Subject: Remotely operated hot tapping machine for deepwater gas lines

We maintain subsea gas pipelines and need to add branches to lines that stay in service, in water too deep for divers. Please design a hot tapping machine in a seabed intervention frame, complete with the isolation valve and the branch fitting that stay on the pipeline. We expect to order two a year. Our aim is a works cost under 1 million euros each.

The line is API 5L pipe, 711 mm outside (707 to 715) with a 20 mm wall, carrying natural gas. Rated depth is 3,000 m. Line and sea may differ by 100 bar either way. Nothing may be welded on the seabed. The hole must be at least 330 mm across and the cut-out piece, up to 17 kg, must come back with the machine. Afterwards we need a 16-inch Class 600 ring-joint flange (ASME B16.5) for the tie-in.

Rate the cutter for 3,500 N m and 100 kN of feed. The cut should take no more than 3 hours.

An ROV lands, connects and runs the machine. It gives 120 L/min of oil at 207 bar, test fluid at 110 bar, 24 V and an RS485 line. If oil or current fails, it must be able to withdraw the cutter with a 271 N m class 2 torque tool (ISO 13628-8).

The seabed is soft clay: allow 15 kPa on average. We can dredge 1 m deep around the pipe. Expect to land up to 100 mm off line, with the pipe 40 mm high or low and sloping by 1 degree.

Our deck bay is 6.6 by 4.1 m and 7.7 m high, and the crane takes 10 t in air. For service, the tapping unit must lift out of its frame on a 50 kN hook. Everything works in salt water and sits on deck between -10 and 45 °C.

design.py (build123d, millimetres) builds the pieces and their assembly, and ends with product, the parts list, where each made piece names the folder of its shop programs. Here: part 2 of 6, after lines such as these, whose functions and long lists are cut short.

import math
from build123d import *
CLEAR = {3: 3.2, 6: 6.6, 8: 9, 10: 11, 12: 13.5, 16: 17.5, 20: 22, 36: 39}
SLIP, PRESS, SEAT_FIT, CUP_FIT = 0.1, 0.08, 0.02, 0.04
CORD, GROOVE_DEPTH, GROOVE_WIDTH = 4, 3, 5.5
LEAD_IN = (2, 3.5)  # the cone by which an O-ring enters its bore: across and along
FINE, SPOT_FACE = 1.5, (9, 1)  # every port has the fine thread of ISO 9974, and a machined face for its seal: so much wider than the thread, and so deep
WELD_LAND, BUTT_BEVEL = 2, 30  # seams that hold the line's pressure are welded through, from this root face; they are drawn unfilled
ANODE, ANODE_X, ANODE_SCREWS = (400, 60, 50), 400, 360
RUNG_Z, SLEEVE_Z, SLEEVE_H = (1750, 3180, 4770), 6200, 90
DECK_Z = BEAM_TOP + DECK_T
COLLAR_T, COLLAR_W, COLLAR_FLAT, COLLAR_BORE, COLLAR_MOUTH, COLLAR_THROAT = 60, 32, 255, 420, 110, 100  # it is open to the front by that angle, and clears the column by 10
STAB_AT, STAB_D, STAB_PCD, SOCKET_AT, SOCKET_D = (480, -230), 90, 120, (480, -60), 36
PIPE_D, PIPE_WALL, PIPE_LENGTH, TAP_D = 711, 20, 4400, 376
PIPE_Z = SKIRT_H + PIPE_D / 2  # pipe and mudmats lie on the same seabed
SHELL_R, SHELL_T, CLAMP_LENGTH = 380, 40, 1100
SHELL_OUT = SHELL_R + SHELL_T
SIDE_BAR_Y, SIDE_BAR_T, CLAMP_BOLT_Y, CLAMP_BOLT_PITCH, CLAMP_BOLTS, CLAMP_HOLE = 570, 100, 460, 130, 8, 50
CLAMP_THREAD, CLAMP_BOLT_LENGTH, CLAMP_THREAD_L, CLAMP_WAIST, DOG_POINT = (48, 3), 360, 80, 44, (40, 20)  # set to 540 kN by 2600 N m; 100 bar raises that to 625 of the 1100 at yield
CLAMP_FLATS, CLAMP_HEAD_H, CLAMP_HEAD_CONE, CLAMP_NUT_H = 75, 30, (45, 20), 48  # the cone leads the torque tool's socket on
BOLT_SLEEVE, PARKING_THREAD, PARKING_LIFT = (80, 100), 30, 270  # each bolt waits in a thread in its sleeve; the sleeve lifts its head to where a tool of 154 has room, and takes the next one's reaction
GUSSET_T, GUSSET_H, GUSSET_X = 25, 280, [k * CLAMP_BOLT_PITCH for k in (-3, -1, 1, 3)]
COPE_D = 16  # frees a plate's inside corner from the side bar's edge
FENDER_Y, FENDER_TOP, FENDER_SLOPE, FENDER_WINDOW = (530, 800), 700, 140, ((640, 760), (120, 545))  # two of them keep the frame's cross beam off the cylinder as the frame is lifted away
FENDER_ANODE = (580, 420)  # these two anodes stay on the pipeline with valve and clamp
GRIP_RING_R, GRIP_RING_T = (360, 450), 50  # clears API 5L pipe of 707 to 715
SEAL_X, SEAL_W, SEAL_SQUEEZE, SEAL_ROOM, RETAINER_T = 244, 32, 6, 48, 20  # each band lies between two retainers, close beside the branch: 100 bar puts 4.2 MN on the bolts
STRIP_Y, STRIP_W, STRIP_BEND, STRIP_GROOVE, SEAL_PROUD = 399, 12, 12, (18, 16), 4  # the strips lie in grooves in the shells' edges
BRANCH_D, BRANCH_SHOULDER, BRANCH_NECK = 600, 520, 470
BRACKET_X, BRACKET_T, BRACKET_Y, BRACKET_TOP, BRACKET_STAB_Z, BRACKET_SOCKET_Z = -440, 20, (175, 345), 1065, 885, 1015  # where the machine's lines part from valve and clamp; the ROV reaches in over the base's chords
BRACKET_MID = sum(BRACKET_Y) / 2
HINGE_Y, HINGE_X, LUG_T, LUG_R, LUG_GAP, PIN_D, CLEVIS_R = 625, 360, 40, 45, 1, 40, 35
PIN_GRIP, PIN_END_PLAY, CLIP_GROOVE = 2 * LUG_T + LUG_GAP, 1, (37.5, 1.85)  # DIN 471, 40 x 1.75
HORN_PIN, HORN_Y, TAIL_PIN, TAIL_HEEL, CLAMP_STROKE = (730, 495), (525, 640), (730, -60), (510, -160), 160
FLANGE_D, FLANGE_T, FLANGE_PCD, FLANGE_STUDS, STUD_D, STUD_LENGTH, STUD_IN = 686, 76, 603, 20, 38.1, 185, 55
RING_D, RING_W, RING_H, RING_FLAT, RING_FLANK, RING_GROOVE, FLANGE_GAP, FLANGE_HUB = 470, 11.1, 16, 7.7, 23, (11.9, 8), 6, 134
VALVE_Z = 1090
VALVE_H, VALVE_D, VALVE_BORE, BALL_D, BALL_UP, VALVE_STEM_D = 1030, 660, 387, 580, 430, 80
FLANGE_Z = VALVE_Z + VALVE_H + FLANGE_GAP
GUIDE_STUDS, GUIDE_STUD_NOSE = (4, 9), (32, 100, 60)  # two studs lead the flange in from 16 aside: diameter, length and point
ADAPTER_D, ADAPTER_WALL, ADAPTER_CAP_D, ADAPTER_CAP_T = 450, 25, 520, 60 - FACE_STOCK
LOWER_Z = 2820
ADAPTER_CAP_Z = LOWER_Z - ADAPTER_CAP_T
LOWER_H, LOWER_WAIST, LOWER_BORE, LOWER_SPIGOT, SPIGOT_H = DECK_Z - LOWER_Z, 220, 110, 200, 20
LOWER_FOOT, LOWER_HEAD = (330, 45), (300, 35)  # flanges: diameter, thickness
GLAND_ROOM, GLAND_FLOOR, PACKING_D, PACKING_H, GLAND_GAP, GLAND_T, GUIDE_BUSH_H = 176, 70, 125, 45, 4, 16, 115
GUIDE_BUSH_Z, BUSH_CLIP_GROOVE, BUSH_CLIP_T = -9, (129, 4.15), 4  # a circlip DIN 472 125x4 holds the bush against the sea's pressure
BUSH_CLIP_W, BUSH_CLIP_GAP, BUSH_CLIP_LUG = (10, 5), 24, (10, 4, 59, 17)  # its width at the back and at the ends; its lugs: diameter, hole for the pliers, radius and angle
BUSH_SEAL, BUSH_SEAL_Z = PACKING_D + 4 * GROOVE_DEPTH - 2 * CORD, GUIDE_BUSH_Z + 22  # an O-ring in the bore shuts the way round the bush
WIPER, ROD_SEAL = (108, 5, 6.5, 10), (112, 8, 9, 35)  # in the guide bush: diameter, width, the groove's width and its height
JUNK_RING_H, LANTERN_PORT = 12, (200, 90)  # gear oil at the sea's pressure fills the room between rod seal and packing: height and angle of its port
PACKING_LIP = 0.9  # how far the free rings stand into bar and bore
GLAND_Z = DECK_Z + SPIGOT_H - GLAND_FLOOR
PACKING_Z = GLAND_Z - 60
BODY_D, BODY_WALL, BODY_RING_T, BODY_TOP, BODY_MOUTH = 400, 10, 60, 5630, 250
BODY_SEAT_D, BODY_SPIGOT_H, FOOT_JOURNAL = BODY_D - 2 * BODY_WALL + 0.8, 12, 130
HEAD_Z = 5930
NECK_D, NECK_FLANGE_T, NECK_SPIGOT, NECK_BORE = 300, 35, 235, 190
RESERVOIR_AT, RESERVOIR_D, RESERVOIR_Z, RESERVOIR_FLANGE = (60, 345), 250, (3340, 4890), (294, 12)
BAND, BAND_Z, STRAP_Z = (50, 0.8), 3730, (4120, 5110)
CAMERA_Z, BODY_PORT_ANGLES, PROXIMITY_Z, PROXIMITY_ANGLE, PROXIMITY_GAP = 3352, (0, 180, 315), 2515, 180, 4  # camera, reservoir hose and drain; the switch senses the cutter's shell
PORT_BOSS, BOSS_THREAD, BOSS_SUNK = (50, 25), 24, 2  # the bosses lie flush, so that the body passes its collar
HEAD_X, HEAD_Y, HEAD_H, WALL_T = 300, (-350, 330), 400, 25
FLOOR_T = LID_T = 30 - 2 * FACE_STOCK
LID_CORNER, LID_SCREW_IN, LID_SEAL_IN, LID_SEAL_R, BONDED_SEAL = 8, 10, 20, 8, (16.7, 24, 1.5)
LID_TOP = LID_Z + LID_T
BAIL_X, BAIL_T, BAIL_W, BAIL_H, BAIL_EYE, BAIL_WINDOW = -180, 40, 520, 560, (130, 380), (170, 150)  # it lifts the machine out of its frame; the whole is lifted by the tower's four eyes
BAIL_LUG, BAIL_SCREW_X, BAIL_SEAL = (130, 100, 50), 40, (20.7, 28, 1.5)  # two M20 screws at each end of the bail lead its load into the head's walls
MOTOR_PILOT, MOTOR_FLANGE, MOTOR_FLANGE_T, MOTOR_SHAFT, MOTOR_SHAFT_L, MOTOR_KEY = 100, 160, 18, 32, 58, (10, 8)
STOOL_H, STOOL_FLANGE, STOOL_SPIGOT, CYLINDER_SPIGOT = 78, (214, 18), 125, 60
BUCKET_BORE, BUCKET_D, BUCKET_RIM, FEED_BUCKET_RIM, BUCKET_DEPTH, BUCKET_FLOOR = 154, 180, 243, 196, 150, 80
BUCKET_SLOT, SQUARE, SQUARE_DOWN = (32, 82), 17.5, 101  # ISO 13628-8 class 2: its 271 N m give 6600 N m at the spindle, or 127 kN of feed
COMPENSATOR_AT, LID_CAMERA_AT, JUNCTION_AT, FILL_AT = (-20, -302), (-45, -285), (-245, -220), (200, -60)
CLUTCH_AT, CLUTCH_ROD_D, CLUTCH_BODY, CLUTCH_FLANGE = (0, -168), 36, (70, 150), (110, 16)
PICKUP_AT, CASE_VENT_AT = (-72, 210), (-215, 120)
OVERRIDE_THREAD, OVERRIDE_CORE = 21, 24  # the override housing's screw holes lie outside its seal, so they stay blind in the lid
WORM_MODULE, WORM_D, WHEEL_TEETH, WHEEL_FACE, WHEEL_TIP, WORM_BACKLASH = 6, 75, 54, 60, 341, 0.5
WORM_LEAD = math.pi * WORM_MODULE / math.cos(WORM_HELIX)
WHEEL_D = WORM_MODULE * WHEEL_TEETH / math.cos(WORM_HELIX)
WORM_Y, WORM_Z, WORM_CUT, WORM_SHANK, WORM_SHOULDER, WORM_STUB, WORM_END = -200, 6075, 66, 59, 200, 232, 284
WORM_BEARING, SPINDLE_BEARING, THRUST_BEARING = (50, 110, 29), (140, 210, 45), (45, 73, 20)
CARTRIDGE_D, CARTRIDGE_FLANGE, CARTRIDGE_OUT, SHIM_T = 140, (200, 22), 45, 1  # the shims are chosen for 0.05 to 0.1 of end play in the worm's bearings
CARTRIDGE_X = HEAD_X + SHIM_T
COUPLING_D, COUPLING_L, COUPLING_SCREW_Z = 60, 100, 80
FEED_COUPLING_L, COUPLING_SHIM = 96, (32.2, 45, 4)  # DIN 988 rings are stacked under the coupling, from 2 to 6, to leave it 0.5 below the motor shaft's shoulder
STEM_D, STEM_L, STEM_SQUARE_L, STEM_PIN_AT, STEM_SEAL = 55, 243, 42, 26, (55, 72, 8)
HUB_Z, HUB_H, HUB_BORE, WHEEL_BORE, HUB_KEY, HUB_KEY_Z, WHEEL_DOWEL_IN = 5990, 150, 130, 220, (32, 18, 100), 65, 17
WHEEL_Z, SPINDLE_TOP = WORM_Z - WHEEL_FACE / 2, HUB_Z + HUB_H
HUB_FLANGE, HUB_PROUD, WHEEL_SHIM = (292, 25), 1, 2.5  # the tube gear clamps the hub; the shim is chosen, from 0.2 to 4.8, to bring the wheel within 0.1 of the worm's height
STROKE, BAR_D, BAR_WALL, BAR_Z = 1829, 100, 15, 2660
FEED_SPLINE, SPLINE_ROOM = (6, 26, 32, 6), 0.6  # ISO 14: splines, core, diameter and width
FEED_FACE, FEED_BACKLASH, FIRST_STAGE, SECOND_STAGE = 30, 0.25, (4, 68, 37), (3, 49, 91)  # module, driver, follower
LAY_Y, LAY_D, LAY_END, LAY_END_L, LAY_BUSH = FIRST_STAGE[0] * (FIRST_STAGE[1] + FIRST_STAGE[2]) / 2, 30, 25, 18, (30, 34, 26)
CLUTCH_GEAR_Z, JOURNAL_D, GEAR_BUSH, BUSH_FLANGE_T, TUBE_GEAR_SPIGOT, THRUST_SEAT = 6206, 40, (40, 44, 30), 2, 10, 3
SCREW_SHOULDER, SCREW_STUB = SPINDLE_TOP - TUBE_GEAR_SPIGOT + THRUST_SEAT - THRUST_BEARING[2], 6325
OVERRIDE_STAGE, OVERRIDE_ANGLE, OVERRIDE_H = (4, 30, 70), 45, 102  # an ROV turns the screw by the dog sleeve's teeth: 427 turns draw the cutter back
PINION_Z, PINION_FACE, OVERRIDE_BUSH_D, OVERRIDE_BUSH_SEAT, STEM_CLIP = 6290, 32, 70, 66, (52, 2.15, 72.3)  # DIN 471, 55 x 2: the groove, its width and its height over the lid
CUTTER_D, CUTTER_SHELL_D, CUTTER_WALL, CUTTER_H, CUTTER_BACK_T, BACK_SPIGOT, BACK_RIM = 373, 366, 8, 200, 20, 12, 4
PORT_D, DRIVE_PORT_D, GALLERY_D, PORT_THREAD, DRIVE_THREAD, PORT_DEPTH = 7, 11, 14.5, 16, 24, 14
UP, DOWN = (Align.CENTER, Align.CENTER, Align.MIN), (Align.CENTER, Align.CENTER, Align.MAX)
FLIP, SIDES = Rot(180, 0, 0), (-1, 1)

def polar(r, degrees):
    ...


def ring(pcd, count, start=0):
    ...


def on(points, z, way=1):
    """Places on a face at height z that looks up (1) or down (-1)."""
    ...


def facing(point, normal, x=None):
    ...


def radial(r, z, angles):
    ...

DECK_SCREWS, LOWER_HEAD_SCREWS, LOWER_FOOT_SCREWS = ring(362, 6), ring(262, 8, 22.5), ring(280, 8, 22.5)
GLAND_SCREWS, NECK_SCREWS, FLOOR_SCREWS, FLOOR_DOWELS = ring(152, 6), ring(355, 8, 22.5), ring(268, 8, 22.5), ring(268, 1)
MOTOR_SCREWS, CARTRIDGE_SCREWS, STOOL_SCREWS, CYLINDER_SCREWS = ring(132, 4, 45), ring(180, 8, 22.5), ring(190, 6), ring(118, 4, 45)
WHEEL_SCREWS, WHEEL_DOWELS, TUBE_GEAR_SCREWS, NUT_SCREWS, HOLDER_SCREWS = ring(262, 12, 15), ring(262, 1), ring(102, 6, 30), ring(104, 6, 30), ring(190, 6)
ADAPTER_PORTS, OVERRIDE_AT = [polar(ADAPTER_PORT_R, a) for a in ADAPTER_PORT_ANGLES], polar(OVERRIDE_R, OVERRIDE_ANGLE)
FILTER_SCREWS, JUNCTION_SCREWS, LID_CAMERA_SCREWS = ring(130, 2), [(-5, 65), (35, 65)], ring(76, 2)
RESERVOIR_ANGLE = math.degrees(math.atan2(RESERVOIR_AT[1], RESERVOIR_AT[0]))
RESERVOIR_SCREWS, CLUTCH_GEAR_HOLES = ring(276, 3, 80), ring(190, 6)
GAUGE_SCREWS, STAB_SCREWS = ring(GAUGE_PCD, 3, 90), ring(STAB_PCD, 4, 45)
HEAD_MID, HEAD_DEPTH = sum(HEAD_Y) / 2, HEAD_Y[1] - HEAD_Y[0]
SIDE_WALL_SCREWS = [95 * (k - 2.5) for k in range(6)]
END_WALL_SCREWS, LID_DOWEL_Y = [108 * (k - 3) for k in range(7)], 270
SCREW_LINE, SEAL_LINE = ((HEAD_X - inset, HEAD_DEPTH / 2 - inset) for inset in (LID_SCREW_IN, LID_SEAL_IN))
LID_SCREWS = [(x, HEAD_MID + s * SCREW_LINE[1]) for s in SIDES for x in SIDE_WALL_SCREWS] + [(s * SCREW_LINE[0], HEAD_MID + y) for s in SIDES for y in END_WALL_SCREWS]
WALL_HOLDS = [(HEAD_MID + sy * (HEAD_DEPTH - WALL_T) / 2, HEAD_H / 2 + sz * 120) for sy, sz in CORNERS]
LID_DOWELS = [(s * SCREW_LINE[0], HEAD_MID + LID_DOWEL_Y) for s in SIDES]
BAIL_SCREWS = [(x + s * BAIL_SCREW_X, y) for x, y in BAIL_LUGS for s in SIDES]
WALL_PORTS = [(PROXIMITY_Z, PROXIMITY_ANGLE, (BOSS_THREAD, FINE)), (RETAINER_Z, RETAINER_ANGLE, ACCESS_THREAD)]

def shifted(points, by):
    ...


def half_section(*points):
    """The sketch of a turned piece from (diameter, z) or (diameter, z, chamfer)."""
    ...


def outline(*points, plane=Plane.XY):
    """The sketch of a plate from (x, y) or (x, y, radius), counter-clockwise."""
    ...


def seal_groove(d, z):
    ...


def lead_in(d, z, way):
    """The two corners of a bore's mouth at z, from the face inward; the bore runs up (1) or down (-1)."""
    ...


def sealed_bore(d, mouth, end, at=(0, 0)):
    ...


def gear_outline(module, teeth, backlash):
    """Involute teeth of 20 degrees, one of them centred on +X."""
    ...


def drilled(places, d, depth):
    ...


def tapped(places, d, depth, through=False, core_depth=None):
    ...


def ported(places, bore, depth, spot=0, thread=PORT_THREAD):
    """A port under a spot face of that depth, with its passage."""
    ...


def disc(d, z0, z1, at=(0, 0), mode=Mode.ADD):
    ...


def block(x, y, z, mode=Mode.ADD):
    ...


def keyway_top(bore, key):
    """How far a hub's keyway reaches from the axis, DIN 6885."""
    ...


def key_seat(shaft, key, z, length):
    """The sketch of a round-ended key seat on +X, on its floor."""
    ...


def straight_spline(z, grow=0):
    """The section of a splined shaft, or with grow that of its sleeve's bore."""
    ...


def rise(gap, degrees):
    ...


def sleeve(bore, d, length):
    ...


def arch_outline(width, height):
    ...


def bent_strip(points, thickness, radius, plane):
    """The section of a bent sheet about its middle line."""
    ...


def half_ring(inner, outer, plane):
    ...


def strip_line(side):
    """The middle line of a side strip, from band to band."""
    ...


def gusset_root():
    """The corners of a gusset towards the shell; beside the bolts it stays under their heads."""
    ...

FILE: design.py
def make_clamp_gusset():
    with BuildPart() as part:
        extrude(outline((SIDE_BAR_Y - 15, SIDE_BAR_T), (SIDE_BAR_Y - 15, SIDE_BAR_T + 30), *gusset_root()), amount=GUSSET_T)
        disc(2 * SHELL_OUT, 0, GUSSET_T, mode=Mode.SUBTRACT)
    return part.part


def make_fender():
    with BuildPart() as part:
        (inner, outer), (across, up) = FENDER_Y, FENDER_WINDOW
        extrude(outline((SIDE_BAR_Y, SIDE_BAR_T), (SIDE_BAR_Y, 5), (outer, 5, 30), (outer, FENDER_TOP - FENDER_SLOPE, 60), (outer - FENDER_SLOPE, FENDER_TOP, 30), (inner, FENDER_TOP, 30),
                        (inner, SIDE_BAR_T + 60, 15), *gusset_root()), amount=GUSSET_T)
        disc(2 * SHELL_OUT, 0, GUSSET_T, mode=Mode.SUBTRACT)
        disc(COPE_D, 0, GUSSET_T, (SIDE_BAR_Y, SIDE_BAR_T), Mode.SUBTRACT)
        with BuildSketch():
            with Locations((sum(across) / 2, sum(up) / 2)):
                RectangleRounded(across[1] - across[0], up[1] - up[0], 30)
        extrude(amount=GUSSET_T, mode=Mode.SUBTRACT)
        tapped(on(shifted(ring(ANODE_SCREWS, 2, 90), FENDER_ANODE), GUSSET_T), 8, GUSSET_T, through=True)
    return part.part


def weld_end(bore, d, z, way, bevel=BUTT_BEVEL):
    """The corners of a tube's bevelled end at z, from the bore outward; the tube runs up (1) or down (-1)."""
    return (bore, z), (bore + 2 * WELD_LAND, z), (d, z + way * rise((d - bore) / 2 - WELD_LAND, bevel))


def make_branch_nozzle():
    with BuildPart() as part:  # it reinforces the opening by itself; the groove by which it is welded through to the shell is drawn filled
        foot, neck = SHELL_R / 2, BRANCH_SHOULDER + (BRANCH_D - BRANCH_NECK) / 2
        revolve(half_section((VALVE_BORE, foot), (BRANCH_D, foot), (BRANCH_D, BRANCH_SHOULDER), (BRANCH_NECK, neck), *weld_end(VALVE_BORE, BRANCH_NECK, VALVE_Z - PIPE_Z, -1)[::-1]), Axis.Z)
        Cylinder(SHELL_OUT, CLAMP_LENGTH, rotation=(0, 90, 0), mode=Mode.SUBTRACT)
    return part.part


def make_stab_bracket():
    with BuildPart() as part:
        near, far = BRACKET_Y
        extrude(outline((near, 200), (far, 200), (far, BRACKET_TOP, 30), (near, BRACKET_TOP, 30)), amount=BRACKET_T)
        disc(2 * SHELL_OUT, 0, BRACKET_T, mode=Mode.SUBTRACT)
        for z, d in ((BRACKET_STAB_Z, STAB_D), (BRACKET_SOCKET_Z, SOCKET_D)):
            drilled(on([(BRACKET_MID, z)], BRACKET_T), d + 1, BRACKET_T)
        tapped(on(shifted(STAB_SCREWS, (BRACKET_MID, BRACKET_STAB_Z)), BRACKET_T), 8, BRACKET_T, through=True)
    return part.part


def make_hinge_lug():
    with BuildPart() as part:
        x = SIDE_BAR_Y - HINGE_Y
        extrude(outline((x, 0), (-10, -LUG_R, 25), (LUG_R, -LUG_R, 35), (LUG_R, SIDE_BAR_T, 40), (x, SIDE_BAR_T)), amount=LUG_T)
        drilled(on([(0, 0)], LUG_T), PIN_D, LUG_T)
    return part.part


def make_cylinder_horn():
    with BuildPart() as part:
        (y, z), (inner, outer) = HORN_PIN, HORN_Y
        extrude(outline((inner - 35, SIDE_BAR_T), (SIDE_BAR_Y, SIDE_BAR_T), (SIDE_BAR_Y, 10), (outer - 40, 10, 20), (outer, 80, 40), (outer, z - LUG_R, 40), (y + LUG_R, z - LUG_R, 40),
                        (y + LUG_R, z + LUG_R, 40), (inner, z + LUG_R, 60), (inner, SIDE_BAR_T + BOLT_SLEEVE[1] - 20, 80)), amount=LUG_T)
        disc(COPE_D, 0, LUG_T, (SIDE_BAR_Y, SIDE_BAR_T), Mode.SUBTRACT)
        drilled(on([HORN_PIN], LUG_T), PIN_D, LUG_T)
    return part.part


def make_cylinder_tail():
    with BuildPart() as part:
        (y, z), (heel, low) = TAIL_PIN, TAIL_HEEL
        extrude(outline((heel, -SIDE_BAR_T), (heel, low, 20), (HINGE_Y, low, 60), (y + LUG_R, z - LUG_R, 40), (y + LUG_R, z + LUG_R, 40), (SIDE_BAR_Y, z + LUG_R), (SIDE_BAR_Y, -SIDE_BAR_T)), amount=LUG_T)
        disc(COPE_D, 0, LUG_T, (SIDE_BAR_Y, -SIDE_BAR_T), Mode.SUBTRACT)
        drilled(on([TAIL_PIN], LUG_T), PIN_D, LUG_T)
    return part.part


def make_clamp_pin():
    with BuildPart() as part:
        d, clip, (groove, width) = PIN_D - 0.3, PIN_GRIP + PIN_END_PLAY, CLIP_GROOVE
        revolve(half_section((0, -6), (PIN_D + 12, -6, 1), (PIN_D + 12, 0), (d, 0), (d, clip), (groove, clip), (groove, clip + width), (d, clip + width), (d, clip + 8, 1.5), (0, clip + 8)), Axis.Z)
    return part.part


def clevis(z):
    """A fork round a lug whose pin lies along X at the origin; it reaches to z."""
    end = -math.copysign(CLEVIS_R, z)
    block((-PIN_GRIP / 2, PIN_GRIP / 2), (-CLEVIS_R, CLEVIS_R), sorted((z, end)))
    block((-LUG_T / 2 - LUG_GAP, LUG_T / 2 + LUG_GAP), (-CLEVIS_R, CLEVIS_R), sorted((math.copysign(62, z), end)), Mode.SUBTRACT)
    drilled([facing((PIN_GRIP / 2, 0, 0), (1, 0, 0))], PIN_D, PIN_GRIP)


def make_clamp_cylinder():
    with BuildPart() as part:
        clevis(-75)
        disc(100, -150 - CLAMP_STROKE, -75)
        disc(40.1, -150 - CLAMP_STROKE, -95, mode=Mode.SUBTRACT)
    return part.part


def make_clamp_cylinder_rod():
    with BuildPart() as part:
        clevis(80)
        disc(40, 80, 140 + CLAMP_STROKE)
    return part.part


def make_clamp_seal():
    with BuildPart() as part:  # two bands round the pipe, and two strips that meet the other half's at the split
        for side in SIDES:
            extrude(half_ring(PIPE_D / 2 - SEAL_SQUEEZE, SHELL_R, Plane.YZ.offset(side * SEAL_X)), amount=SEAL_W / 2, both=True)
            extrude(bent_strip(strip_line(side), STRIP_W, STRIP_BEND - STRIP_W / 2, Plane.XY), amount=STRIP_GROOVE[1], dir=(0, 0, 1))
        extrude(part.faces().filter_by(Plane.XY).group_by(Axis.Z)[0], amount=SEAL_PROUD)
    return part.part


def make_seal_retainer():
    with BuildPart() as part:
        extrude(half_ring(GRIP_RING_R[0], SHELL_R, Plane.XY), amount=RETAINER_T)
    return part.part


def hexagon_bolt(d, length):
    """ISO 4017."""
    with BuildPart() as part:
        flats, height = {20: (30, 12.5), 24: (36, 15), 36: (55, 22.5)}[d]
        with BuildSketch():
            RegularPolygon(flats / 2, 6, major_radius=False)
        extrude(amount=height)
        revolve(half_section((0, -length), (d, -length, d / 8), (d, 0), (0, 0)), Axis.Z)
    return part.part


def hexagon_nut(thread, flats, height):
    with BuildPart() as part:
        with BuildSketch():
            RegularPolygon(flats / 2, 6, major_radius=False)
            Circle(thread / 2, mode=Mode.SUBTRACT)
        extrude(amount=height)
    return part.part


def make_clamp_bolt():
    with BuildPart() as part:  # captive: its waist slides in the sleeve's thread, and its point finds the nut
        d, end, (point, reach), (top, cone) = CLAMP_THREAD[0], -CLAMP_BOLT_LENGTH, DOG_POINT, CLAMP_HEAD_CONE
        with BuildSketch():
            RegularPolygon(CLAMP_FLATS / 2, 6, major_radius=False)
        extrude(amount=CLAMP_HEAD_H)
        revolve(half_section((0, end - reach), (point, end - reach, 8), (point, end), (d, end, 2), (d, end + CLAMP_THREAD_L), (CLAMP_WAIST, end + CLAMP_THREAD_L + 4), (CLAMP_WAIST, 0),
                             (CLAMP_FLATS - 2, 0), (CLAMP_FLATS - 2, CLAMP_HEAD_H), (top, CLAMP_HEAD_H + cone), (0, CLAMP_HEAD_H + cone)), Axis.Z)
    return part.part


def make_clamp_nut():
    return hexagon_nut(CLAMP_THREAD[0], CLAMP_FLATS, CLAMP_NUT_H)


def ring_groove(face, way):
    width, depth = RING_GROOVE
    floor = width - 2 * rise(depth, RING_FLANK)
    revolve(half_section((RING_D - width, face), (RING_D + width, face), (RING_D + floor, face + way * depth), (RING_D - floor, face + way * depth)), Axis.Z, mode=Mode.SUBTRACT)


def make_valve_body():
    with BuildPart() as part:
        top = VALVE_H - FLANGE_T
        revolve(half_section(*weld_end(VALVE_BORE, BRANCH_NECK, 0, 1), (BRANCH_NECK, 40), (VALVE_D, 90), (VALVE_D, 560), (VALVE_D - 16, 566), (VALVE_D - 16, 574), (VALVE_D, 580),
                             (VALVE_D, top - 30), (VALVE_D - 40, top - 20), (VALVE_D - 40, top), (FLANGE_D, top, 3), (FLANGE_D, VALVE_H, 3), (VALVE_BORE, VALVE_H)), Axis.Z)
        with Locations(facing((0, -300, BALL_UP), (0, -1, 0))):
            Cylinder(100, 45, align=UP)
        extrude(outline((-70, BALL_UP - 330, 30), (70, BALL_UP - 330, 30), (70, BALL_UP + 100, 50), (-70, BALL_UP + 100, 50), plane=Plane.XZ.offset(335)), amount=75)
        with Locations((0, 0, BALL_UP)):
            Sphere(BALL_D / 2 + 0.5, rotation=(90, 0, 0), mode=Mode.SUBTRACT)
        drilled([facing((0, -410, BALL_UP), (0, -1, 0))], VALVE_STEM_D + 0.2, 200)
        ring_groove(VALVE_H, -1)
        drilled(on(ring(FLANGE_PCD, FLANGE_STUDS, 9), VALVE_H), STUD_D, STUD_IN + 5)
    return part.part


def make_valve_ball():
    with BuildPart() as part:
        Sphere(BALL_D / 2)
        disc(VALVE_BORE, -BALL_D, BALL_D, mode=Mode.SUBTRACT)
        with Locations(facing((0, -250, 0), (0, -1, 0), (1, 0, 0))):
            Cylinder(VALVE_STEM_D / 2, 165, align=UP)
        block((-19, 19), (-450, -415), (-19, 19))
    return part.part


def make_ring_gasket():
    with BuildPart() as part:
        waist = RING_H / 2 - rise((RING_W - RING_FLAT) / 2, 90 - RING_FLANK)
        side = [(RING_FLAT, -RING_H / 2), (RING_W, -waist), (RING_W, waist), (RING_FLAT, RING_H / 2)]
        revolve(half_section(*((RING_D + s * w, s * z) for s in SIDES for w, z in side)), Axis.Z)
    return part.part


def make_flange_stud():
    with BuildPart() as part:
        revolve(half_section((0, 0), (STUD_D, 0, 2), (STUD_D, STUD_LENGTH, 2), (0, STUD_LENGTH)), Axis.Z)
    return part.part


def make_guide_stud():
    with BuildPart() as part:
        d, plain, point = GUIDE_STUD_NOSE
        revolve(half_section((0, 0), (STUD_D, 0, 2), (STUD_D, STUD_LENGTH - 10), (d, STUD_LENGTH), (d, STUD_LENGTH + plain), (8, STUD_LENGTH + plain + point), (0, STUD_LENGTH + plain + point)), Axis.Z)
    return part.part


def make_flange_nut():
    return hexagon_nut(STUD_D, 60, 37)


# ---------------------------------------------------------------- Adapter and column

def make_adapter_flange():
    with BuildPart() as part:
        bore = ADAPTER_D - 2 * ADAPTER_WALL
        revolve(half_section((bore, 0), (FLANGE_D, 0, 3), (FLANGE_D, FLANGE_T, 3), (495, FLANGE_T), *weld_end(bore, ADAPTER_D, FLANGE_HUB, -1)[::-1]), Axis.Z)
        ring_groove(0, 1)
        drilled(on(ring(FLANGE_PCD, FLANGE_STUDS, 9), FLANGE_T), 41, FLANGE_T)
    return part.part


def wall_ports(z0=0):
    """The place of each port on the adapter's wall, from the height z0, with its thread."""
    return [(radial(ADAPTER_D / 2, z - z0, [angle])[0], size) for z, angle, size in WALL_PORTS]


def make_adapter_pipe():
    with BuildPart() as part:
        bore, start = ADAPTER_D - 2 * ADAPTER_WALL, FLANGE_Z + FLANGE_HUB
        revolve(half_section(*weld_end(bore, ADAPTER_D, 0, 1, 45), *weld_end(bore, ADAPTER_D, ADAPTER_CAP_Z - start, -1, 45)[::-1]), Axis.Z)
        for place, (d, _) in wall_ports(start):
            drilled([place], d + SPOT_FACE[0], BOSS_SUNK)
            tapped([place], d, ADAPTER_WALL + 3, through=True)
    return part.part


def boss_blank():
    d, length = PORT_BOSS[0] - 2 * SLIP, PORT_BOSS[1]
    return [(0, -length), (d - 2, -length), (d, 1 - length), (d, 0), (0, 0)]


def make_port_boss():
    with BuildPart() as part:
        revolve(half_section(*boss_blank()), Axis.Z)
        tapped(on([(0, 0)], 0), BOSS_THREAD, PORT_BOSS[1], through=True)
    return part.part


def make_adapter_cap():
    with BuildPart() as part:
        disc(ADAPTER_CAP_D, 0, ADAPTER_CAP_T)
        sealed_bore(LOWER_SPIGOT, ADAPTER_CAP_T, 0)
        tapped(on(LOWER_FOOT_SCREWS, ADAPTER_CAP_T), 20, 32)
        ported(on(ADAPTER_PORTS, ADAPTER_CAP_T), PORT_D, ADAPTER_CAP_T)
    return part.part


def make_lower_body():
    with BuildPart() as part:
        (foot, foot_t), (head, head_t), top, spigot = LOWER_FOOT, LOWER_HEAD, LOWER_H + SPIGOT_H, LOWER_SPIGOT - SLIP
        (groove, width), ledge = BUSH_CLIP_GROOVE, PACKING_Z - JUNK_RING_H - LOWER_Z
        revolve(half_section((PACKING_D, -SPIGOT_H, 1), (spigot, -SPIGOT_H, 1.5), *seal_groove(LOWER_SPIGOT, -SPIGOT_H / 2), (spigot, 0), (foot, 0, 1), (foot, foot_t), (LOWER_WAIST, foot_t),
                             (LOWER_WAIST, LOWER_H - head_t), (head, LOWER_H - head_t), (head, LOWER_H, 1), (spigot, LOWER_H), *seal_groove(LOWER_SPIGOT, LOWER_H + SPIGOT_H / 2),
                             (spigot, top, 1.5), (GLAND_ROOM, top, 1), (GLAND_ROOM, GLAND_Z - LOWER_Z), *lead_in(PACKING_D, GLAND_Z - LOWER_Z, -1), (PACKING_D, ledge),
                             (LOWER_BORE, ledge), (LOWER_BORE, GUIDE_BUSH_Z + GUIDE_BUSH_H), (PACKING_D, GUIDE_BUSH_Z + GUIDE_BUSH_H),
                             (PACKING_D, GUIDE_BUSH_Z), (groove, GUIDE_BUSH_Z), (groove, GUIDE_BUSH_Z - width), (PACKING_D, GUIDE_BUSH_Z - width)), Axis.Z)
        disc(PACKING_D + 2 * GROOVE_DEPTH, BUSH_SEAL_Z - GROOVE_WIDTH / 2, BUSH_SEAL_Z + GROOVE_WIDTH / 2, mode=Mode.SUBTRACT)
        drilled(on(LOWER_FOOT_SCREWS, foot_t), CLEAR[20], foot_t)
        drilled(on(LOWER_HEAD_SCREWS, LOWER_H), CLEAR[16], head_t)
        tapped(on(GLAND_SCREWS, GLAND_Z - LOWER_Z), 10, 22)
        ported(radial(LOWER_WAIST / 2, LANTERN_PORT[0], LANTERN_PORT[1:]), PORT_D, (LOWER_WAIST - LOWER_BORE) / 2 + 1, SPOT_FACE[1])
    return part.part


def make_guide_bush():
    with BuildPart() as part:
        bore, d = BAR_D + 0.2, PACKING_D + PRESS
        revolve(half_section((bore, 0, 2), (d, 0, 0.5), (d, GUIDE_BUSH_H - LEAD_IN[1]), (d - 2 * LEAD_IN[0], GUIDE_BUSH_H), (bore, GUIDE_BUSH_H, 2)), Axis.Z)
        for groove, _, width, z in (WIPER, ROD_SEAL):
            disc(groove, z, z + width, mode=Mode.SUBTRACT)
    return part.part


def bar_seal(d, width, *_):
    return sleeve(BAR_D - 2 * PACKING_LIP, d, width)


def make_junk_ring():
    with BuildPart() as part:
        bore, d = BAR_D + 0.4, PACKING_D - 0.2
        revolve(half_section((bore, 0, 1), (d, 0, 1), (d, JUNK_RING_H), (bore, JUNK_RING_H)), Axis.Z)
    return part.part


def make_bush_clip():
    with BuildPart() as part:
        d, (back, end), (lug, hole, r, angle) = BUSH_CLIP_GROOVE[0], BUSH_CLIP_W, BUSH_CLIP_LUG
        disc(d, 0, BUSH_CLIP_T)
        disc(d - back - end, 0, BUSH_CLIP_T, ((back - end) / 2, 0), Mode.SUBTRACT)
        block((0, d), (-BUSH_CLIP_GAP / 2, BUSH_CLIP_GAP / 2), (0, BUSH_CLIP_T), Mode.SUBTRACT)
        for s in SIDES:
            disc(lug, 0, BUSH_CLIP_T, polar(r, s * angle))
            disc(hole, 0, BUSH_CLIP_T, polar(r, s * angle), Mode.SUBTRACT)
    return part.part


def make_packing():
    return sleeve(BAR_D - 2 * PACKING_LIP, PACKING_D + 2 * PACKING_LIP, PACKING_H)


def make_gland():
    with BuildPart() as part:
        bore, nose, flange = BAR_D + 0.4, PACKING_Z + PACKING_H - GLAND_Z - GLAND_GAP, GLAND_ROOM - 3
        revolve(half_section((bore, nose, 1), (PACKING_D - 0.2, nose, 1), (PACKING_D - 0.2, 0), (flange, 0, 1), (flange, GLAND_T, 1), (bore, GLAND_T, 2)), Axis.Z)
        drilled(on(GLAND_SCREWS, GLAND_T), CLEAR[10], GLAND_T)
    return part.part


def make_body_foot_ring():
    with BuildPart() as part:
        inner, top, floor = BODY_SEAT_D - SLIP, BODY_RING_T + BODY_SPIGOT_H, SPIGOT_H + 2
        revolve(half_section(*lead_in(LOWER_SPIGOT, 0, 1)[::-1], (BODY_D, 0, 1), (BODY_D, BODY_RING_T, 3), (inner, BODY_RING_T), (inner, top, 2), (FOOT_JOURNAL, top, 4),
                             (FOOT_JOURNAL, floor), (LOWER_SPIGOT + 2, floor), (LOWER_SPIGOT + 2, floor - 3), (LOWER_SPIGOT, floor - 3)), Axis.Z)
        tapped(on(DECK_SCREWS + LOWER_HEAD_SCREWS, 0, -1), 16, 30)
    return part.part


def body_seats():
    """From and to of the seats for the two rings."""
    length = BODY_TOP - DECK_Z - 2 * BODY_RING_T
    return (0, BODY_SPIGOT_H + 1), (length - BODY_SPIGOT_H - 1, length)


def make_body_tube():
    with BuildPart() as part:
        add(sleeve(BODY_D - 2 * BODY_WALL, BODY_D, body_seats()[1][1]))
        for seat in body_seats():
            disc(BODY_SEAT_D, *seat, mode=Mode.SUBTRACT)
        drilled(radial(BODY_D / 2, CAMERA_Z - DECK_Z - BODY_RING_T, BODY_PORT_ANGLES), PORT_BOSS[0], BODY_WALL + 3)
    return part.part


def make_body_top_ring():
    with BuildPart() as part:
        inner, end = BODY_SEAT_D - SLIP, -BODY_RING_T - BODY_SPIGOT_H
        revolve(half_section((BODY_MOUTH, end, 1), (inner, end, 2), (inner, -BODY_RING_T), (BODY_D, -BODY_RING_T, 3), (BODY_D, 0, 1), *lead_in(BODY_MOUTH, 0, -1)), Axis.Z)
        tapped(on(NECK_SCREWS, 0), 16, 30)
    return part.part


def make_neck():
    with BuildPart() as part:
        h, seat, width = HEAD_Z - BODY_TOP, SPINDLE_BEARING[1] - CUP_FIT, SPINDLE_BEARING[2]
        revolve(half_section((seat, -SPIGOT_H, 1), (BODY_MOUTH - SLIP, -SPIGOT_H, 1.5), *seal_groove(BODY_MOUTH, -SPIGOT_H / 2), (BODY_MOUTH - SLIP, 0), (BODY_D, 0, 1), (BODY_D, NECK_FLANGE_T, 2),
                             (NECK_D, NECK_FLANGE_T), (NECK_D, h, 1), (NECK_SPIGOT - SLIP, h), *seal_groove(NECK_SPIGOT, h + SPIGOT_H / 2), (NECK_SPIGOT - SLIP, h + SPIGOT_H, 1.5),
                             (seat, h + SPIGOT_H, 1), (seat, h + SPIGOT_H - width), (NECK_BORE, h + SPIGOT_H - width), (NECK_BORE, width - SPIGOT_H), (seat, width - SPIGOT_H)), Axis.Z)
        drilled(on(NECK_SCREWS, NECK_FLANGE_T), CLEAR[16], NECK_FLANGE_T)
        tapped(on(FLOOR_SCREWS, h), 16, 30)
        drilled(on(FLOOR_DOWELS, h), 8, 18)
    return part.part


def make_reservoir():
    with BuildPart() as part:
        low, high = (z - RUNG_Z[2] - COLLAR_T / 2 for z in RESERVOIR_Z)
        disc(RESERVOIR_D, low, high)
        fillet(part.edges().filter_by(GeomType.CIRCLE), 60)
        flange, t = RESERVOIR_FLANGE
        disc(flange, 0, t)
        split(bisect_by=Plane(polar(-RESERVOIR_D / 2 - 3, RESERVOIR_ANGLE), z_dir=(*polar(1, RESERVOIR_ANGLE), 0)))  # a flat towards the column
        disc(40, high, high + 20)
        drilled(on(RESERVOIR_SCREWS, t), CLEAR[8], t)
    return part.part


def make_reservoir_saddle():
    with BuildPart() as part:
        apart = math.hypot(*RESERVOIR_AT)
        block((BODY_D / 2 - 20, apart - RESERVOIR_D / 2 + 30), (-60, 60), (0, 20))
        disc(BODY_D, 0, 20, mode=Mode.SUBTRACT)
        disc(RESERVOIR_D, 0, 20, (apart, 0), Mode.SUBTRACT)
    return part.part


def make_reservoir_band():
    with BuildPart() as part:
        apart = math.hypot(*RESERVOIR_AT)
        touch = math.degrees(math.acos((BODY_D - RESERVOIR_D) / 2 / apart))
        with BuildSketch():
            for grow, mode in ((BAND[1], Mode.ADD), (0, Mode.SUBTRACT)):
                big, small = BODY_D / 2 + grow, RESERVOIR_D / 2 + grow
                Circle(big, mode=mode)
                with Locations((apart, 0)):
                    Circle(small, mode=mode)
                Polygon(polar(big, -touch), *shifted([polar(small, -touch), polar(small, touch)], (apart, 0)), polar(big, touch), align=None, mode=mode)
        extrude(amount=BAND[0] / 2, both=True)
    return part.part


def make_column_strap():
    return sleeve(BODY_D, BODY_D + 2 * BAND[1], BAND[0])


# ---------------------------------------------------------------- Head

def make_head_floor():
    with BuildPart() as part:
        block((WALL_T - HEAD_X, HEAD_X - WALL_T), (HEAD_Y[0] + WALL_T, HEAD_Y[1] - WALL_T), (0, FLOOR_T))
        sealed_bore(NECK_SPIGOT, 0, FLOOR_T)
        drilled(on(FLOOR_SCREWS, FLOOR_T), CLEAR[16], FLOOR_T)
        drilled(on(FLOOR_DOWELS, 0, -1), 8.5, 16)
        drilled(on([(0, LAY_Y)], FLOOR_T), LAY_END, LAY_END_L + 1)
        tapped(on([COMPENSATOR_AT], FLOOR_T), 24, FLOOR_T, through=True)
    return part.part

def make_head_side_wall():
    with BuildPart() as part:
        block((WALL_T - HEAD_X, HEAD_X - WALL_T), (0, HEAD_H), (0, WALL_T))
        tapped([facing((x, HEAD_H, WALL_T - LID_SCREW_IN), (0, 1, 0)) for x in SIDE_WALL_SCREWS], 8, 18)
    return part.part


def make_head_end_wall():
    with BuildPart() as part:
        worm = (WORM_Y, WORM_Z - HEAD_Z)
        block(HEAD_Y, (0, HEAD_H), (0, WALL_T))
        sealed_bore(CARTRIDGE_D, WALL_T, 0, worm)
        drilled(on(WALL_HOLDS, WALL_T), CLEAR[8], WALL_T)  # they hold it for boring, end on the side walls' edges and are welded shut last
        tapped(on(shifted(CARTRIDGE_SCREWS, worm), WALL_T), 8, 15)
        tapped([facing((HEAD_MID + y, HEAD_H, WALL_T - LID_SCREW_IN), (0, 1, 0)) for y in END_WALL_SCREWS], 8, 18)
        drilled([facing((HEAD_MID + LID_DOWEL_Y, HEAD_H, WALL_T - LID_SCREW_IN), (0, 1, 0))], 10, 20)
    return part.part


def make_head_motor_wall():
    with BuildPart() as part:
        add(make_head_end_wall())
        mirror(about=Plane.XY.offset(WALL_T / 2), mode=Mode.REPLACE)
    return part.part


def lid_seal_line(grow=0):
    """The face inside the lid seal's middle line."""
    with BuildSketch() as sketch:
        with Locations((0, HEAD_MID)):
            RectangleRounded(*(2 * (half + grow) for half in SEAL_LINE), LID_SEAL_R + grow)
    return sketch.sketch


def make_lid_seal():
    with BuildPart() as part:
        with BuildSketch(Plane.XZ.offset(-HEAD_MID)):
            with Locations((SEAL_LINE[0], 0)):
                Circle(CORD / 2)
        sweep(path=lid_seal_line().wire())
    return part.part


def make_cartridge_shim():
    with BuildPart() as part:
        add(sleeve(CARTRIDGE_D + 1, CARTRIDGE_FLANGE[0], SHIM_T))
        drilled(on(CARTRIDGE_SCREWS, SHIM_T), CLEAR[8], SHIM_T)
    return part.part


def make_head_lid():
    with BuildPart() as part:
        block((-HEAD_X, HEAD_X), HEAD_Y, (0, LID_T))
        fillet(part.edges().filter_by(Axis.Z), LID_CORNER)
        extrude(lid_seal_line(GROOVE_WIDTH / 2) - lid_seal_line(-GROOVE_WIDTH / 2), amount=GROOVE_DEPTH, mode=Mode.SUBTRACT)
        sealed_bore(STOOL_SPIGOT, LID_T, 0)
        sealed_bore(MOTOR_PILOT, LID_T, 0, OVERRIDE_AT)
        drilled(on([CLUTCH_AT], LID_T), CYLINDER_SPIGOT, LID_T)
        drilled(on(LID_SCREWS, LID_T), CLEAR[8], LID_T)
        drilled(on(BAIL_SCREWS, LID_T), CLEAR[20], LID_T)
        drilled(on(LID_DOWELS, LID_T), 10, LID_T)
        drilled(on([(0, LAY_Y)], 0, -1), LAY_END, LAY_END_L + 1)
        tapped(on([PICKUP_AT, FILL_AT, CASE_VENT_AT], LID_T), PORT_THREAD, LID_T, through=True)
        tapped(on(shifted(MOTOR_SCREWS, OVERRIDE_AT), LID_T), 12, OVERRIDE_THREAD, core_depth=OVERRIDE_CORE)
        tapped(on(STOOL_SCREWS + shifted(CYLINDER_SCREWS, CLUTCH_AT), LID_T), 10, 18)
        tapped(on(shifted(JUNCTION_SCREWS, JUNCTION_AT) + shifted(LID_CAMERA_SCREWS, LID_CAMERA_AT), LID_T), 8, 16)
    return part.part


def make_lifting_bail():
    with BuildPart() as part:
        extrude(arch_outline(BAIL_W, BAIL_H), amount=BAIL_T)
        for d, height in (BAIL_EYE, BAIL_WINDOW):
            drilled(on([(0, height)], BAIL_T), d, BAIL_T)
    return part.part


def make_bail_cheek():
    return sleeve(BAIL_EYE[0], BAIL_EYE[0] + 110, 15)


def make_bail_lug():
    with BuildPart() as part:
        length, height, t = BAIL_LUG
        block((-length / 2, length / 2), (-height, 0), (0, t))
        tapped([facing((s * BAIL_SCREW_X, 0, t / 2), (0, 1, 0)) for s in SIDES], 20, 36)
    return part.part


def worm_blank():
    """(diameter, z) of the worm before its thread is cut."""
    tip = WORM_D + 2 * WORM_MODULE
    end = [(WORM_SHANK, WORM_CUT), (WORM_SHANK, WORM_SHOULDER), (WORM_BEARING[0] + SEAT_FIT, WORM_SHOULDER), (WORM_BEARING[0] + SEAT_FIT, WORM_STUB - 1), (WORM_BEARING[0] - 2, WORM_STUB),
           (MOTOR_SHAFT - 0.04, WORM_STUB), (MOTOR_SHAFT - 0.04, WORM_END - 1), (MOTOR_SHAFT - 2, WORM_END), (0, WORM_END)]
    return [(d, -z) for d, z in end[::-1]] + [(tip, -WORM_CUT), (tip, WORM_CUT)] + end


def worm_gap(r):
    """Half the width of the worm's groove at the radius r."""
    return WORM_LEAD / 4 + (r - WORM_D / 2) * math.tan(math.radians(20))


def make_worm():
    with BuildPart() as part:
        revolve(half_section(*worm_blank()), Axis.Z)
        root, above = WORM_D / 2 - 1.2 * WORM_MODULE, WORM_D / 2 + WORM_MODULE + 1
        groove = outline((root, -worm_gap(root)), (above, -worm_gap(above)), (above, worm_gap(above)), (root, worm_gap(root)), plane=Plane.XZ)
        turn = Solid.sweep(groove.face(), Wire([Edge.make_helix(WORM_LEAD, WORM_LEAD, WORM_D / 2)]), is_frenet=True)
        for k in range(-4, 4):
            add(Pos(0, 0, k * WORM_LEAD) * turn, mode=Mode.SUBTRACT)
        extrude(key_seat(MOTOR_SHAFT, MOTOR_KEY, -(WORM_STUB + WORM_END) / 2, 40), amount=MOTOR_KEY[1], mode=Mode.SUBTRACT)
        drilled(radial(MOTOR_SHAFT / 2, WORM_STUB + STEM_PIN_AT, [0]), 10.5, MOTOR_SHAFT)
    return part.part


def wheel_gap(z):
    """The gap that the worm's thread sweeps as the wheel rolls on it, at z above the wheel's middle. y runs from the worm's axis towards the wheel's."""
    radius, flanks = WHEEL_D / 2, []
    floor = math.sqrt((WORM_D / 2 + 1.2 * WORM_MODULE) ** 2 - z**2)
    mouth = -WORM_Y - WHEEL_TIP / 2 - 0.3
    for side in SIDES:
        flank = lambda y: side * (WORM_LEAD / 2 - worm_gap(math.hypot(y, z)) + WORM_BACKLASH / 2) + WORM_LEAD * math.atan2(z, y) / math.tau
        rolled = lambda x, y: Vector(x, WORM_Y + y, z).rotate(Axis.Z, math.degrees((flank(y) - x) / radius))
        touch = lambda y: rolled((-WORM_Y - radius - y) * 0.01 / (flank(y + 0.005) - flank(y - 0.005)), y)
        flanks.append(([touch(mouth + (floor - 1 - mouth) * k / 5) for k in range(6)], rolled(0, floor)))
    (left, a), (right, b) = flanks
    curve = lambda points: Edge.make_spline(points, parameters=list(range(len(points))))
    root, outside = Wire.make_polygon([left[-1], a, b, right[-1]], close=False), Wire.make_polygon([right[0], (right[0] + left[0]) / 2 - (0, 4, 0), left[0]], close=False)
    return Wire([curve(left), *root.edges(), curve(right[::-1]), *outside.edges()])


def make_worm_wheel():
    with BuildPart() as part:  # throated and hobbed to its worm: 330 MPa on the flanks at 3500 N m
        middle = WHEEL_FACE / 2
        with BuildSketch(Plane.XZ) as rim:
            Polygon((WHEEL_BORE / 2 + 1, 0), (WHEEL_TIP / 2, 0), (WHEEL_TIP / 2, WHEEL_FACE), (WHEEL_BORE / 2, WHEEL_FACE), (WHEEL_BORE / 2, 1), align=None)
            with Locations((-WORM_Y, middle)):
                Circle(WORM_D / 2 - WORM_MODULE, mode=Mode.SUBTRACT)
        revolve(rim.sketch, Axis.Z)
        drilled(on(WHEEL_SCREWS, WHEEL_FACE), CLEAR[12], WHEEL_FACE)
        with BuildSketch() as slot:  # the spigot centres the rim, so its dowel has radial room; the screws hold 6600 N m by friction, and the dowel 5000 more
            with Locations(*WHEEL_DOWELS):
                SlotOverall(14, 12)
        extrude(slot.sketch, amount=WHEEL_FACE, mode=Mode.SUBTRACT)
        gap = Solid.make_loft([wheel_gap((middle + 1) * k / 3) for k in range(-3, 4)])
        with Locations((0, 0, middle)):
            with PolarLocations(0, WHEEL_TEETH):
                add(gap, mode=Mode.SUBTRACT)
    return part.part


def make_wheel_hub():
    with BuildPart() as part:
        seat, (flange, t) = WHEEL_Z - WHEEL_SHIM - HUB_Z, HUB_FLANGE
        revolve(half_section((HUB_BORE, 0, 0.5), (180, 0, 1), (180, seat - t), (flange, seat - t, 1), (flange, seat, 1), (WHEEL_BORE - SLIP, seat), (WHEEL_BORE - SLIP, seat + 40, 1),
                             (180, seat + 40), (180, HUB_H, 1), (HUB_BORE, HUB_H, 1)), Axis.Z)
        block((0, keyway_top(HUB_BORE, HUB_KEY)), (-HUB_KEY[0] / 2, HUB_KEY[0] / 2), (0, HUB_H), Mode.SUBTRACT)
        tapped(on(WHEEL_SCREWS, seat), 12, t, through=True)
        drilled(on(WHEEL_DOWELS, seat), 12, WHEEL_DOWEL_IN + 1)
    return part.part


def make_wheel_shim():
    with BuildPart() as part:
        add(sleeve(WHEEL_BORE + 1, HUB_FLANGE[0], WHEEL_SHIM))
        drilled(on(WHEEL_SCREWS + WHEEL_DOWELS, WHEEL_SHIM), CLEAR[12], WHEEL_SHIM)
    return part.part


def make_bearing_cartridge():
    with BuildPart() as part:
        nose, (flange, t), seat, width = WORM_SHOULDER - CARTRIDGE_X, CARTRIDGE_FLANGE, WORM_BEARING[1] - CUP_FIT, WORM_BEARING[2]
        revolve(half_section((seat, nose, 1), (CARTRIDGE_D - SLIP, nose, 1.5), *seal_groove(CARTRIDGE_D, -WALL_T / 2), (CARTRIDGE_D - SLIP, 0), (flange, 0, 1), (flange, t, 1), (MOTOR_FLANGE, t),
                             (MOTOR_FLANGE, CARTRIDGE_OUT, 1), *lead_in(MOTOR_PILOT, CARTRIDGE_OUT, -1), (MOTOR_PILOT, nose + width), (seat, nose + width)), Axis.Z)
        drilled(on(CARTRIDGE_SCREWS, t), CLEAR[8], t)
        tapped(on(MOTOR_SCREWS, CARTRIDGE_OUT), 12, 24)
    return part.part


def make_coupling():
    with BuildPart() as part:
        revolve(half_section((MOTOR_SHAFT, 0, 1), (COUPLING_D, 0, 1), (COUPLING_D, COUPLING_L, 1), (MOTOR_SHAFT, COUPLING_L, 1)), Axis.Z)
        block((0, keyway_top(MOTOR_SHAFT, MOTOR_KEY)), (-MOTOR_KEY[0] / 2, MOTOR_KEY[0] / 2), (0, COUPLING_L), Mode.SUBTRACT)
        tapped(radial(COUPLING_D / 2, COUPLING_SCREW_Z, [90]), 8, COUPLING_D / 2, through=True)
    return part.part


def make_feed_coupling():
    with BuildPart() as part:
        core = FEED_SPLINE[1]
        revolve(half_section((core, 0, 1), (COUPLING_D, 0, 1), (COUPLING_D, FEED_COUPLING_L, 1), (core, FEED_COUPLING_L, 1)), Axis.Z)
        extrude(straight_spline(0, SPLINE_ROOM), amount=FEED_COUPLING_L, mode=Mode.SUBTRACT)
    return part.part


def stem_end(top):
    """(diameter, z) of an override stem from its seal's land up, before its square is milled."""
    root = top - STEM_SQUARE_L
    return [(STEM_D, root - 6), (STEM_D - 5, root), (24, root), (24, top - 2), (20, top), (0, top)]


def drive_square(top):
    with BuildSketch(Plane.XY.offset(top)) as sketch:
        Circle(STEM_D)
        Rectangle(SQUARE, SQUARE, mode=Mode.SUBTRACT)
    return sketch.sketch


def make_override_stem():
    with BuildPart() as part:
        socket = WORM_END - WORM_STUB + 2
        revolve(half_section((MOTOR_SHAFT, 0, 1), (STEM_D, 0, 1), *stem_end(STEM_L), (0, socket), (MOTOR_SHAFT, socket)), Axis.Z)
        extrude(drive_square(STEM_L), amount=-STEM_SQUARE_L, mode=Mode.SUBTRACT)
        drilled(radial(STEM_D / 2, STEM_PIN_AT, [0]), 10, STEM_D)
    return part.part


def pinion_stem():
    """(diameter, z) of the feed override's stem above its teeth."""
    groove, width, height = STEM_CLIP
    clip, top = LID_TOP + height - PINION_Z, LID_TOP + OVERRIDE_H + BUCKET_FLOOR + BUCKET_DEPTH - SQUARE_DOWN - PINION_Z
    return [(STEM_D, PINION_FACE), (STEM_D, clip), (groove, clip), (groove, clip + width), (STEM_D, clip + width), *stem_end(top)]


def make_override_pinion():
    with BuildPart() as part:
        extrude(gear_outline(*OVERRIDE_STAGE[:2], FEED_BACKLASH), amount=PINION_FACE)
        revolve(half_section((0, PINION_FACE), *pinion_stem()), Axis.Z)
        extrude(drive_square(pinion_stem()[-1][1]), amount=-STEM_SQUARE_L, mode=Mode.SUBTRACT)
    return part.part


def make_override_bush():
    with BuildPart() as part:  # it floats between stem and housing
        bore, d, flange, end = STEM_D + SLIP, OVERRIDE_BUSH_D - SLIP, MOTOR_PILOT - 4, PINION_Z + PINION_FACE + 0.5 - LID_TOP
        top, floor = OVERRIDE_H - SPIGOT_H - 0.5, STEM_CLIP[2] - 0.3
        revolve(half_section((bore, end, 1), (d, end, 1), (d, OVERRIDE_BUSH_SEAT), (flange, OVERRIDE_BUSH_SEAT), (flange, top, 1), (76, top), (76, floor), (bore, floor)), Axis.Z)
    return part.part


def make_override_housing():
    with BuildPart() as part:
        revolve(half_section((OVERRIDE_BUSH_D, -SPIGOT_H, 1), (MOTOR_PILOT - SLIP, -SPIGOT_H, 1.5), *seal_groove(MOTOR_PILOT, -SPIGOT_H / 2), (MOTOR_PILOT - SLIP, 0), (MOTOR_FLANGE, 0, 1), (MOTOR_FLANGE, OVERRIDE_H, 1),
                             *lead_in(MOTOR_PILOT, OVERRIDE_H, -1), (MOTOR_PILOT, OVERRIDE_BUSH_SEAT), (OVERRIDE_BUSH_D, OVERRIDE_BUSH_SEAT, 1)), Axis.Z)
        drilled(on(MOTOR_SCREWS, OVERRIDE_H), CLEAR[12], OVERRIDE_H)
    return part.part


def rov_bucket(rim):
    """Both slots are open at the mouth, for the lugs of the torque tool."""
    with BuildPart() as part:
        mouth, (_, seal, seal_w), (width, depth) = BUCKET_FLOOR + BUCKET_DEPTH, STEM_SEAL, BUCKET_SLOT
        revolve(half_section((seal, -SPIGOT_H, 1), (MOTOR_PILOT - SLIP, -SPIGOT_H, 1.5), *seal_groove(MOTOR_PILOT, -SPIGOT_H / 2), (MOTOR_PILOT - SLIP, 0), (BUCKET_D, 0, 2), (BUCKET_D, mouth - 16),
                             (rim, mouth - 16, 2), (rim, mouth, 2), (BUCKET_BORE, mouth, 10), (BUCKET_BORE, BUCKET_FLOOR), (STEM_D + 5, BUCKET_FLOOR), (STEM_D + 5, seal_w - SPIGOT_H),
                             (seal, seal_w - SPIGOT_H)), Axis.Z)
        with BuildSketch(Plane.XY.offset(mouth)):
            SlotCenterToCenter(BUCKET_D, width)
        extrude(amount=-depth, mode=Mode.SUBTRACT)
        drilled(on(MOTOR_SCREWS, BUCKET_FLOOR), CLEAR[12], BUCKET_FLOOR)
    return part.part


def make_torque_bucket():
    return rov_bucket(BUCKET_RIM)


def make_feed_bucket():
    return rov_bucket(FEED_BUCKET_RIM)


def make_motor_stool():
    with BuildPart() as part:
        flange, t = STOOL_FLANGE
        revolve(half_section((MOTOR_PILOT, -SPIGOT_H, 1), (STOOL_SPIGOT - SLIP, -SPIGOT_H, 1.5), *seal_groove(STOOL_SPIGOT, -SPIGOT_H / 2), (STOOL_SPIGOT - SLIP, 0), (flange, 0, 1), (flange, t, 1),
                             (MOTOR_FLANGE, t), (MOTOR_FLANGE, STOOL_H, 1), (MOTOR_PILOT, STOOL_H, 1)), Axis.Z)
        drilled(on(STOOL_SCREWS, t), CLEAR[10], t)
        tapped(on(MOTOR_SCREWS, STOOL_H), 12, 24)
    return part.part


def motor_case(length):
    """A hydraulic motor on its flange face, with its port block on +Y and its encoder at the back."""
    with BuildPart() as part:
        revolve(half_section((MOTOR_SHAFT + 0.1, -8), (MOTOR_PILOT - SLIP, -8, 1), (MOTOR_PILOT - SLIP, 0), (MOTOR_FLANGE, 0), (MOTOR_FLANGE, MOTOR_FLANGE_T, 2), (96, MOTOR_FLANGE_T), (96, 70),
                             (108, 76), (108, length - 45, 4), (70, length - 45), (70, length, 5), (0, length), (0, 60), (MOTOR_SHAFT + 0.1, 60)), Axis.Z)
        block((-28, 28), (0, 66), (80, 160))
        drilled(on(MOTOR_SCREWS, MOTOR_FLANGE_T), CLEAR[12], MOTOR_FLANGE_T)
    return part.part


def make_drive_motor():
    return motor_case(220)


def make_drive_motor_shaft():
    with BuildPart() as part:
        revolve(half_section((0, -MOTOR_SHAFT_L), (MOTOR_SHAFT - 0.04, -MOTOR_SHAFT_L, 1), (MOTOR_SHAFT - 0.04, 59.9), (0, 59.9)), Axis.Z)
        extrude(key_seat(MOTOR_SHAFT, MOTOR_KEY, -34, 40), amount=MOTOR_KEY[1])
    return part.part


def make_feed_motor():
    return motor_case(250)


def make_feed_motor_shaft():
    with BuildPart() as part:
        shoulder = SCREW_STUB + COUPLING_L + 0.5 - LID_TOP - STOOL_H
        disc(MOTOR_SHAFT - 0.04, shoulder, 59.9)
        extrude(straight_spline(-MOTOR_SHAFT_L), amount=MOTOR_SHAFT_L + shoulder)
    return part.part


def make_compensator():
    with BuildPart() as part:
        bands = [p for z in (-385, -290) for p in ((200, z - 14), (180, z - 14), (180, z + 14), (200, z + 14))]
        revolve(half_section((0, -450), (200, -450, 15), *bands, (200, -190, 25), (60, -190), (60, 0), (24, 0), (24, FLOOR_T - 4), (0, FLOOR_T - 4)), Axis.Z)
    return part.part


def make_junction_box():
    with BuildPart() as part:
        block((-25, 55), (-30, 85), (0, 14))
        block((-170, 60), (-25, 40), (14, 470))
        block((-170, 60), (-40, -27), (14, 470))
        block((-164, 54), (-27, -25), (20, 464))
        with Locations(Plane.XZ.offset(40)):
            with Locations((-55, 242)):
                with GridLocations(190, 138, 2, 4):
                    Cylinder(8, 7, align=UP)
        drilled(on(JUNCTION_SCREWS, 14), CLEAR[8], 14)
    return part.part


def make_clutch_camera():
    with BuildPart() as part:
        with BuildSketch():
            SlotOverall(100, 40)
        extrude(amount=14)
        revolve(half_section((0, 14), (52, 14), (52, 130, 3), (36, 130), (36, 124), (0, 124)), Axis.Z)
        drilled(on(LID_CAMERA_SCREWS, 14), CLEAR[8], 14)
    return part.part


def probe(thread, inside, d, length):
    """A sensor that screws into a wall: its thread runs inside below its shoulder."""
    with BuildPart() as part:
        revolve(half_section((0, -inside), (thread, -inside, 1), (thread, 0), (d, 0), (d, length - 14, 2), (14, length - 14), (14, length), (0, length)), Axis.Z)
    return part.part


def make_bar_camera():
    with BuildPart() as part:
        add(probe(BOSS_THREAD, PORT_BOSS[1], 40, 130))
        disc(60, 10, 114)
    return part.part


def make_proximity_switch():
    return probe(BOSS_THREAD, (ADAPTER_D - CUTTER_SHELL_D) / 2 - BOSS_SUNK - PROXIMITY_GAP, 32, 60)


def make_speed_pickup():
    return probe(16, LID_TOP - CLUTCH_GEAR_Z - FEED_FACE - 2, 24, 45)


def make_pressure_transmitter():
    return probe(PORT_THREAD, 11, 24, 80)


def make_bleed_valve():
    return probe(PORT_THREAD, 11, 44, 130)


def make_test_valve():
    return probe(PORT_THREAD, 11, 36, 100)


def make_relief_valve():
    return probe(PORT_THREAD, 11, 32, 90)


def make_barrier_valve():
    return probe(PORT_THREAD, 11, 24, 80)


def make_vent_valve():
    return probe(PORT_THREAD, 11, 24, 45)
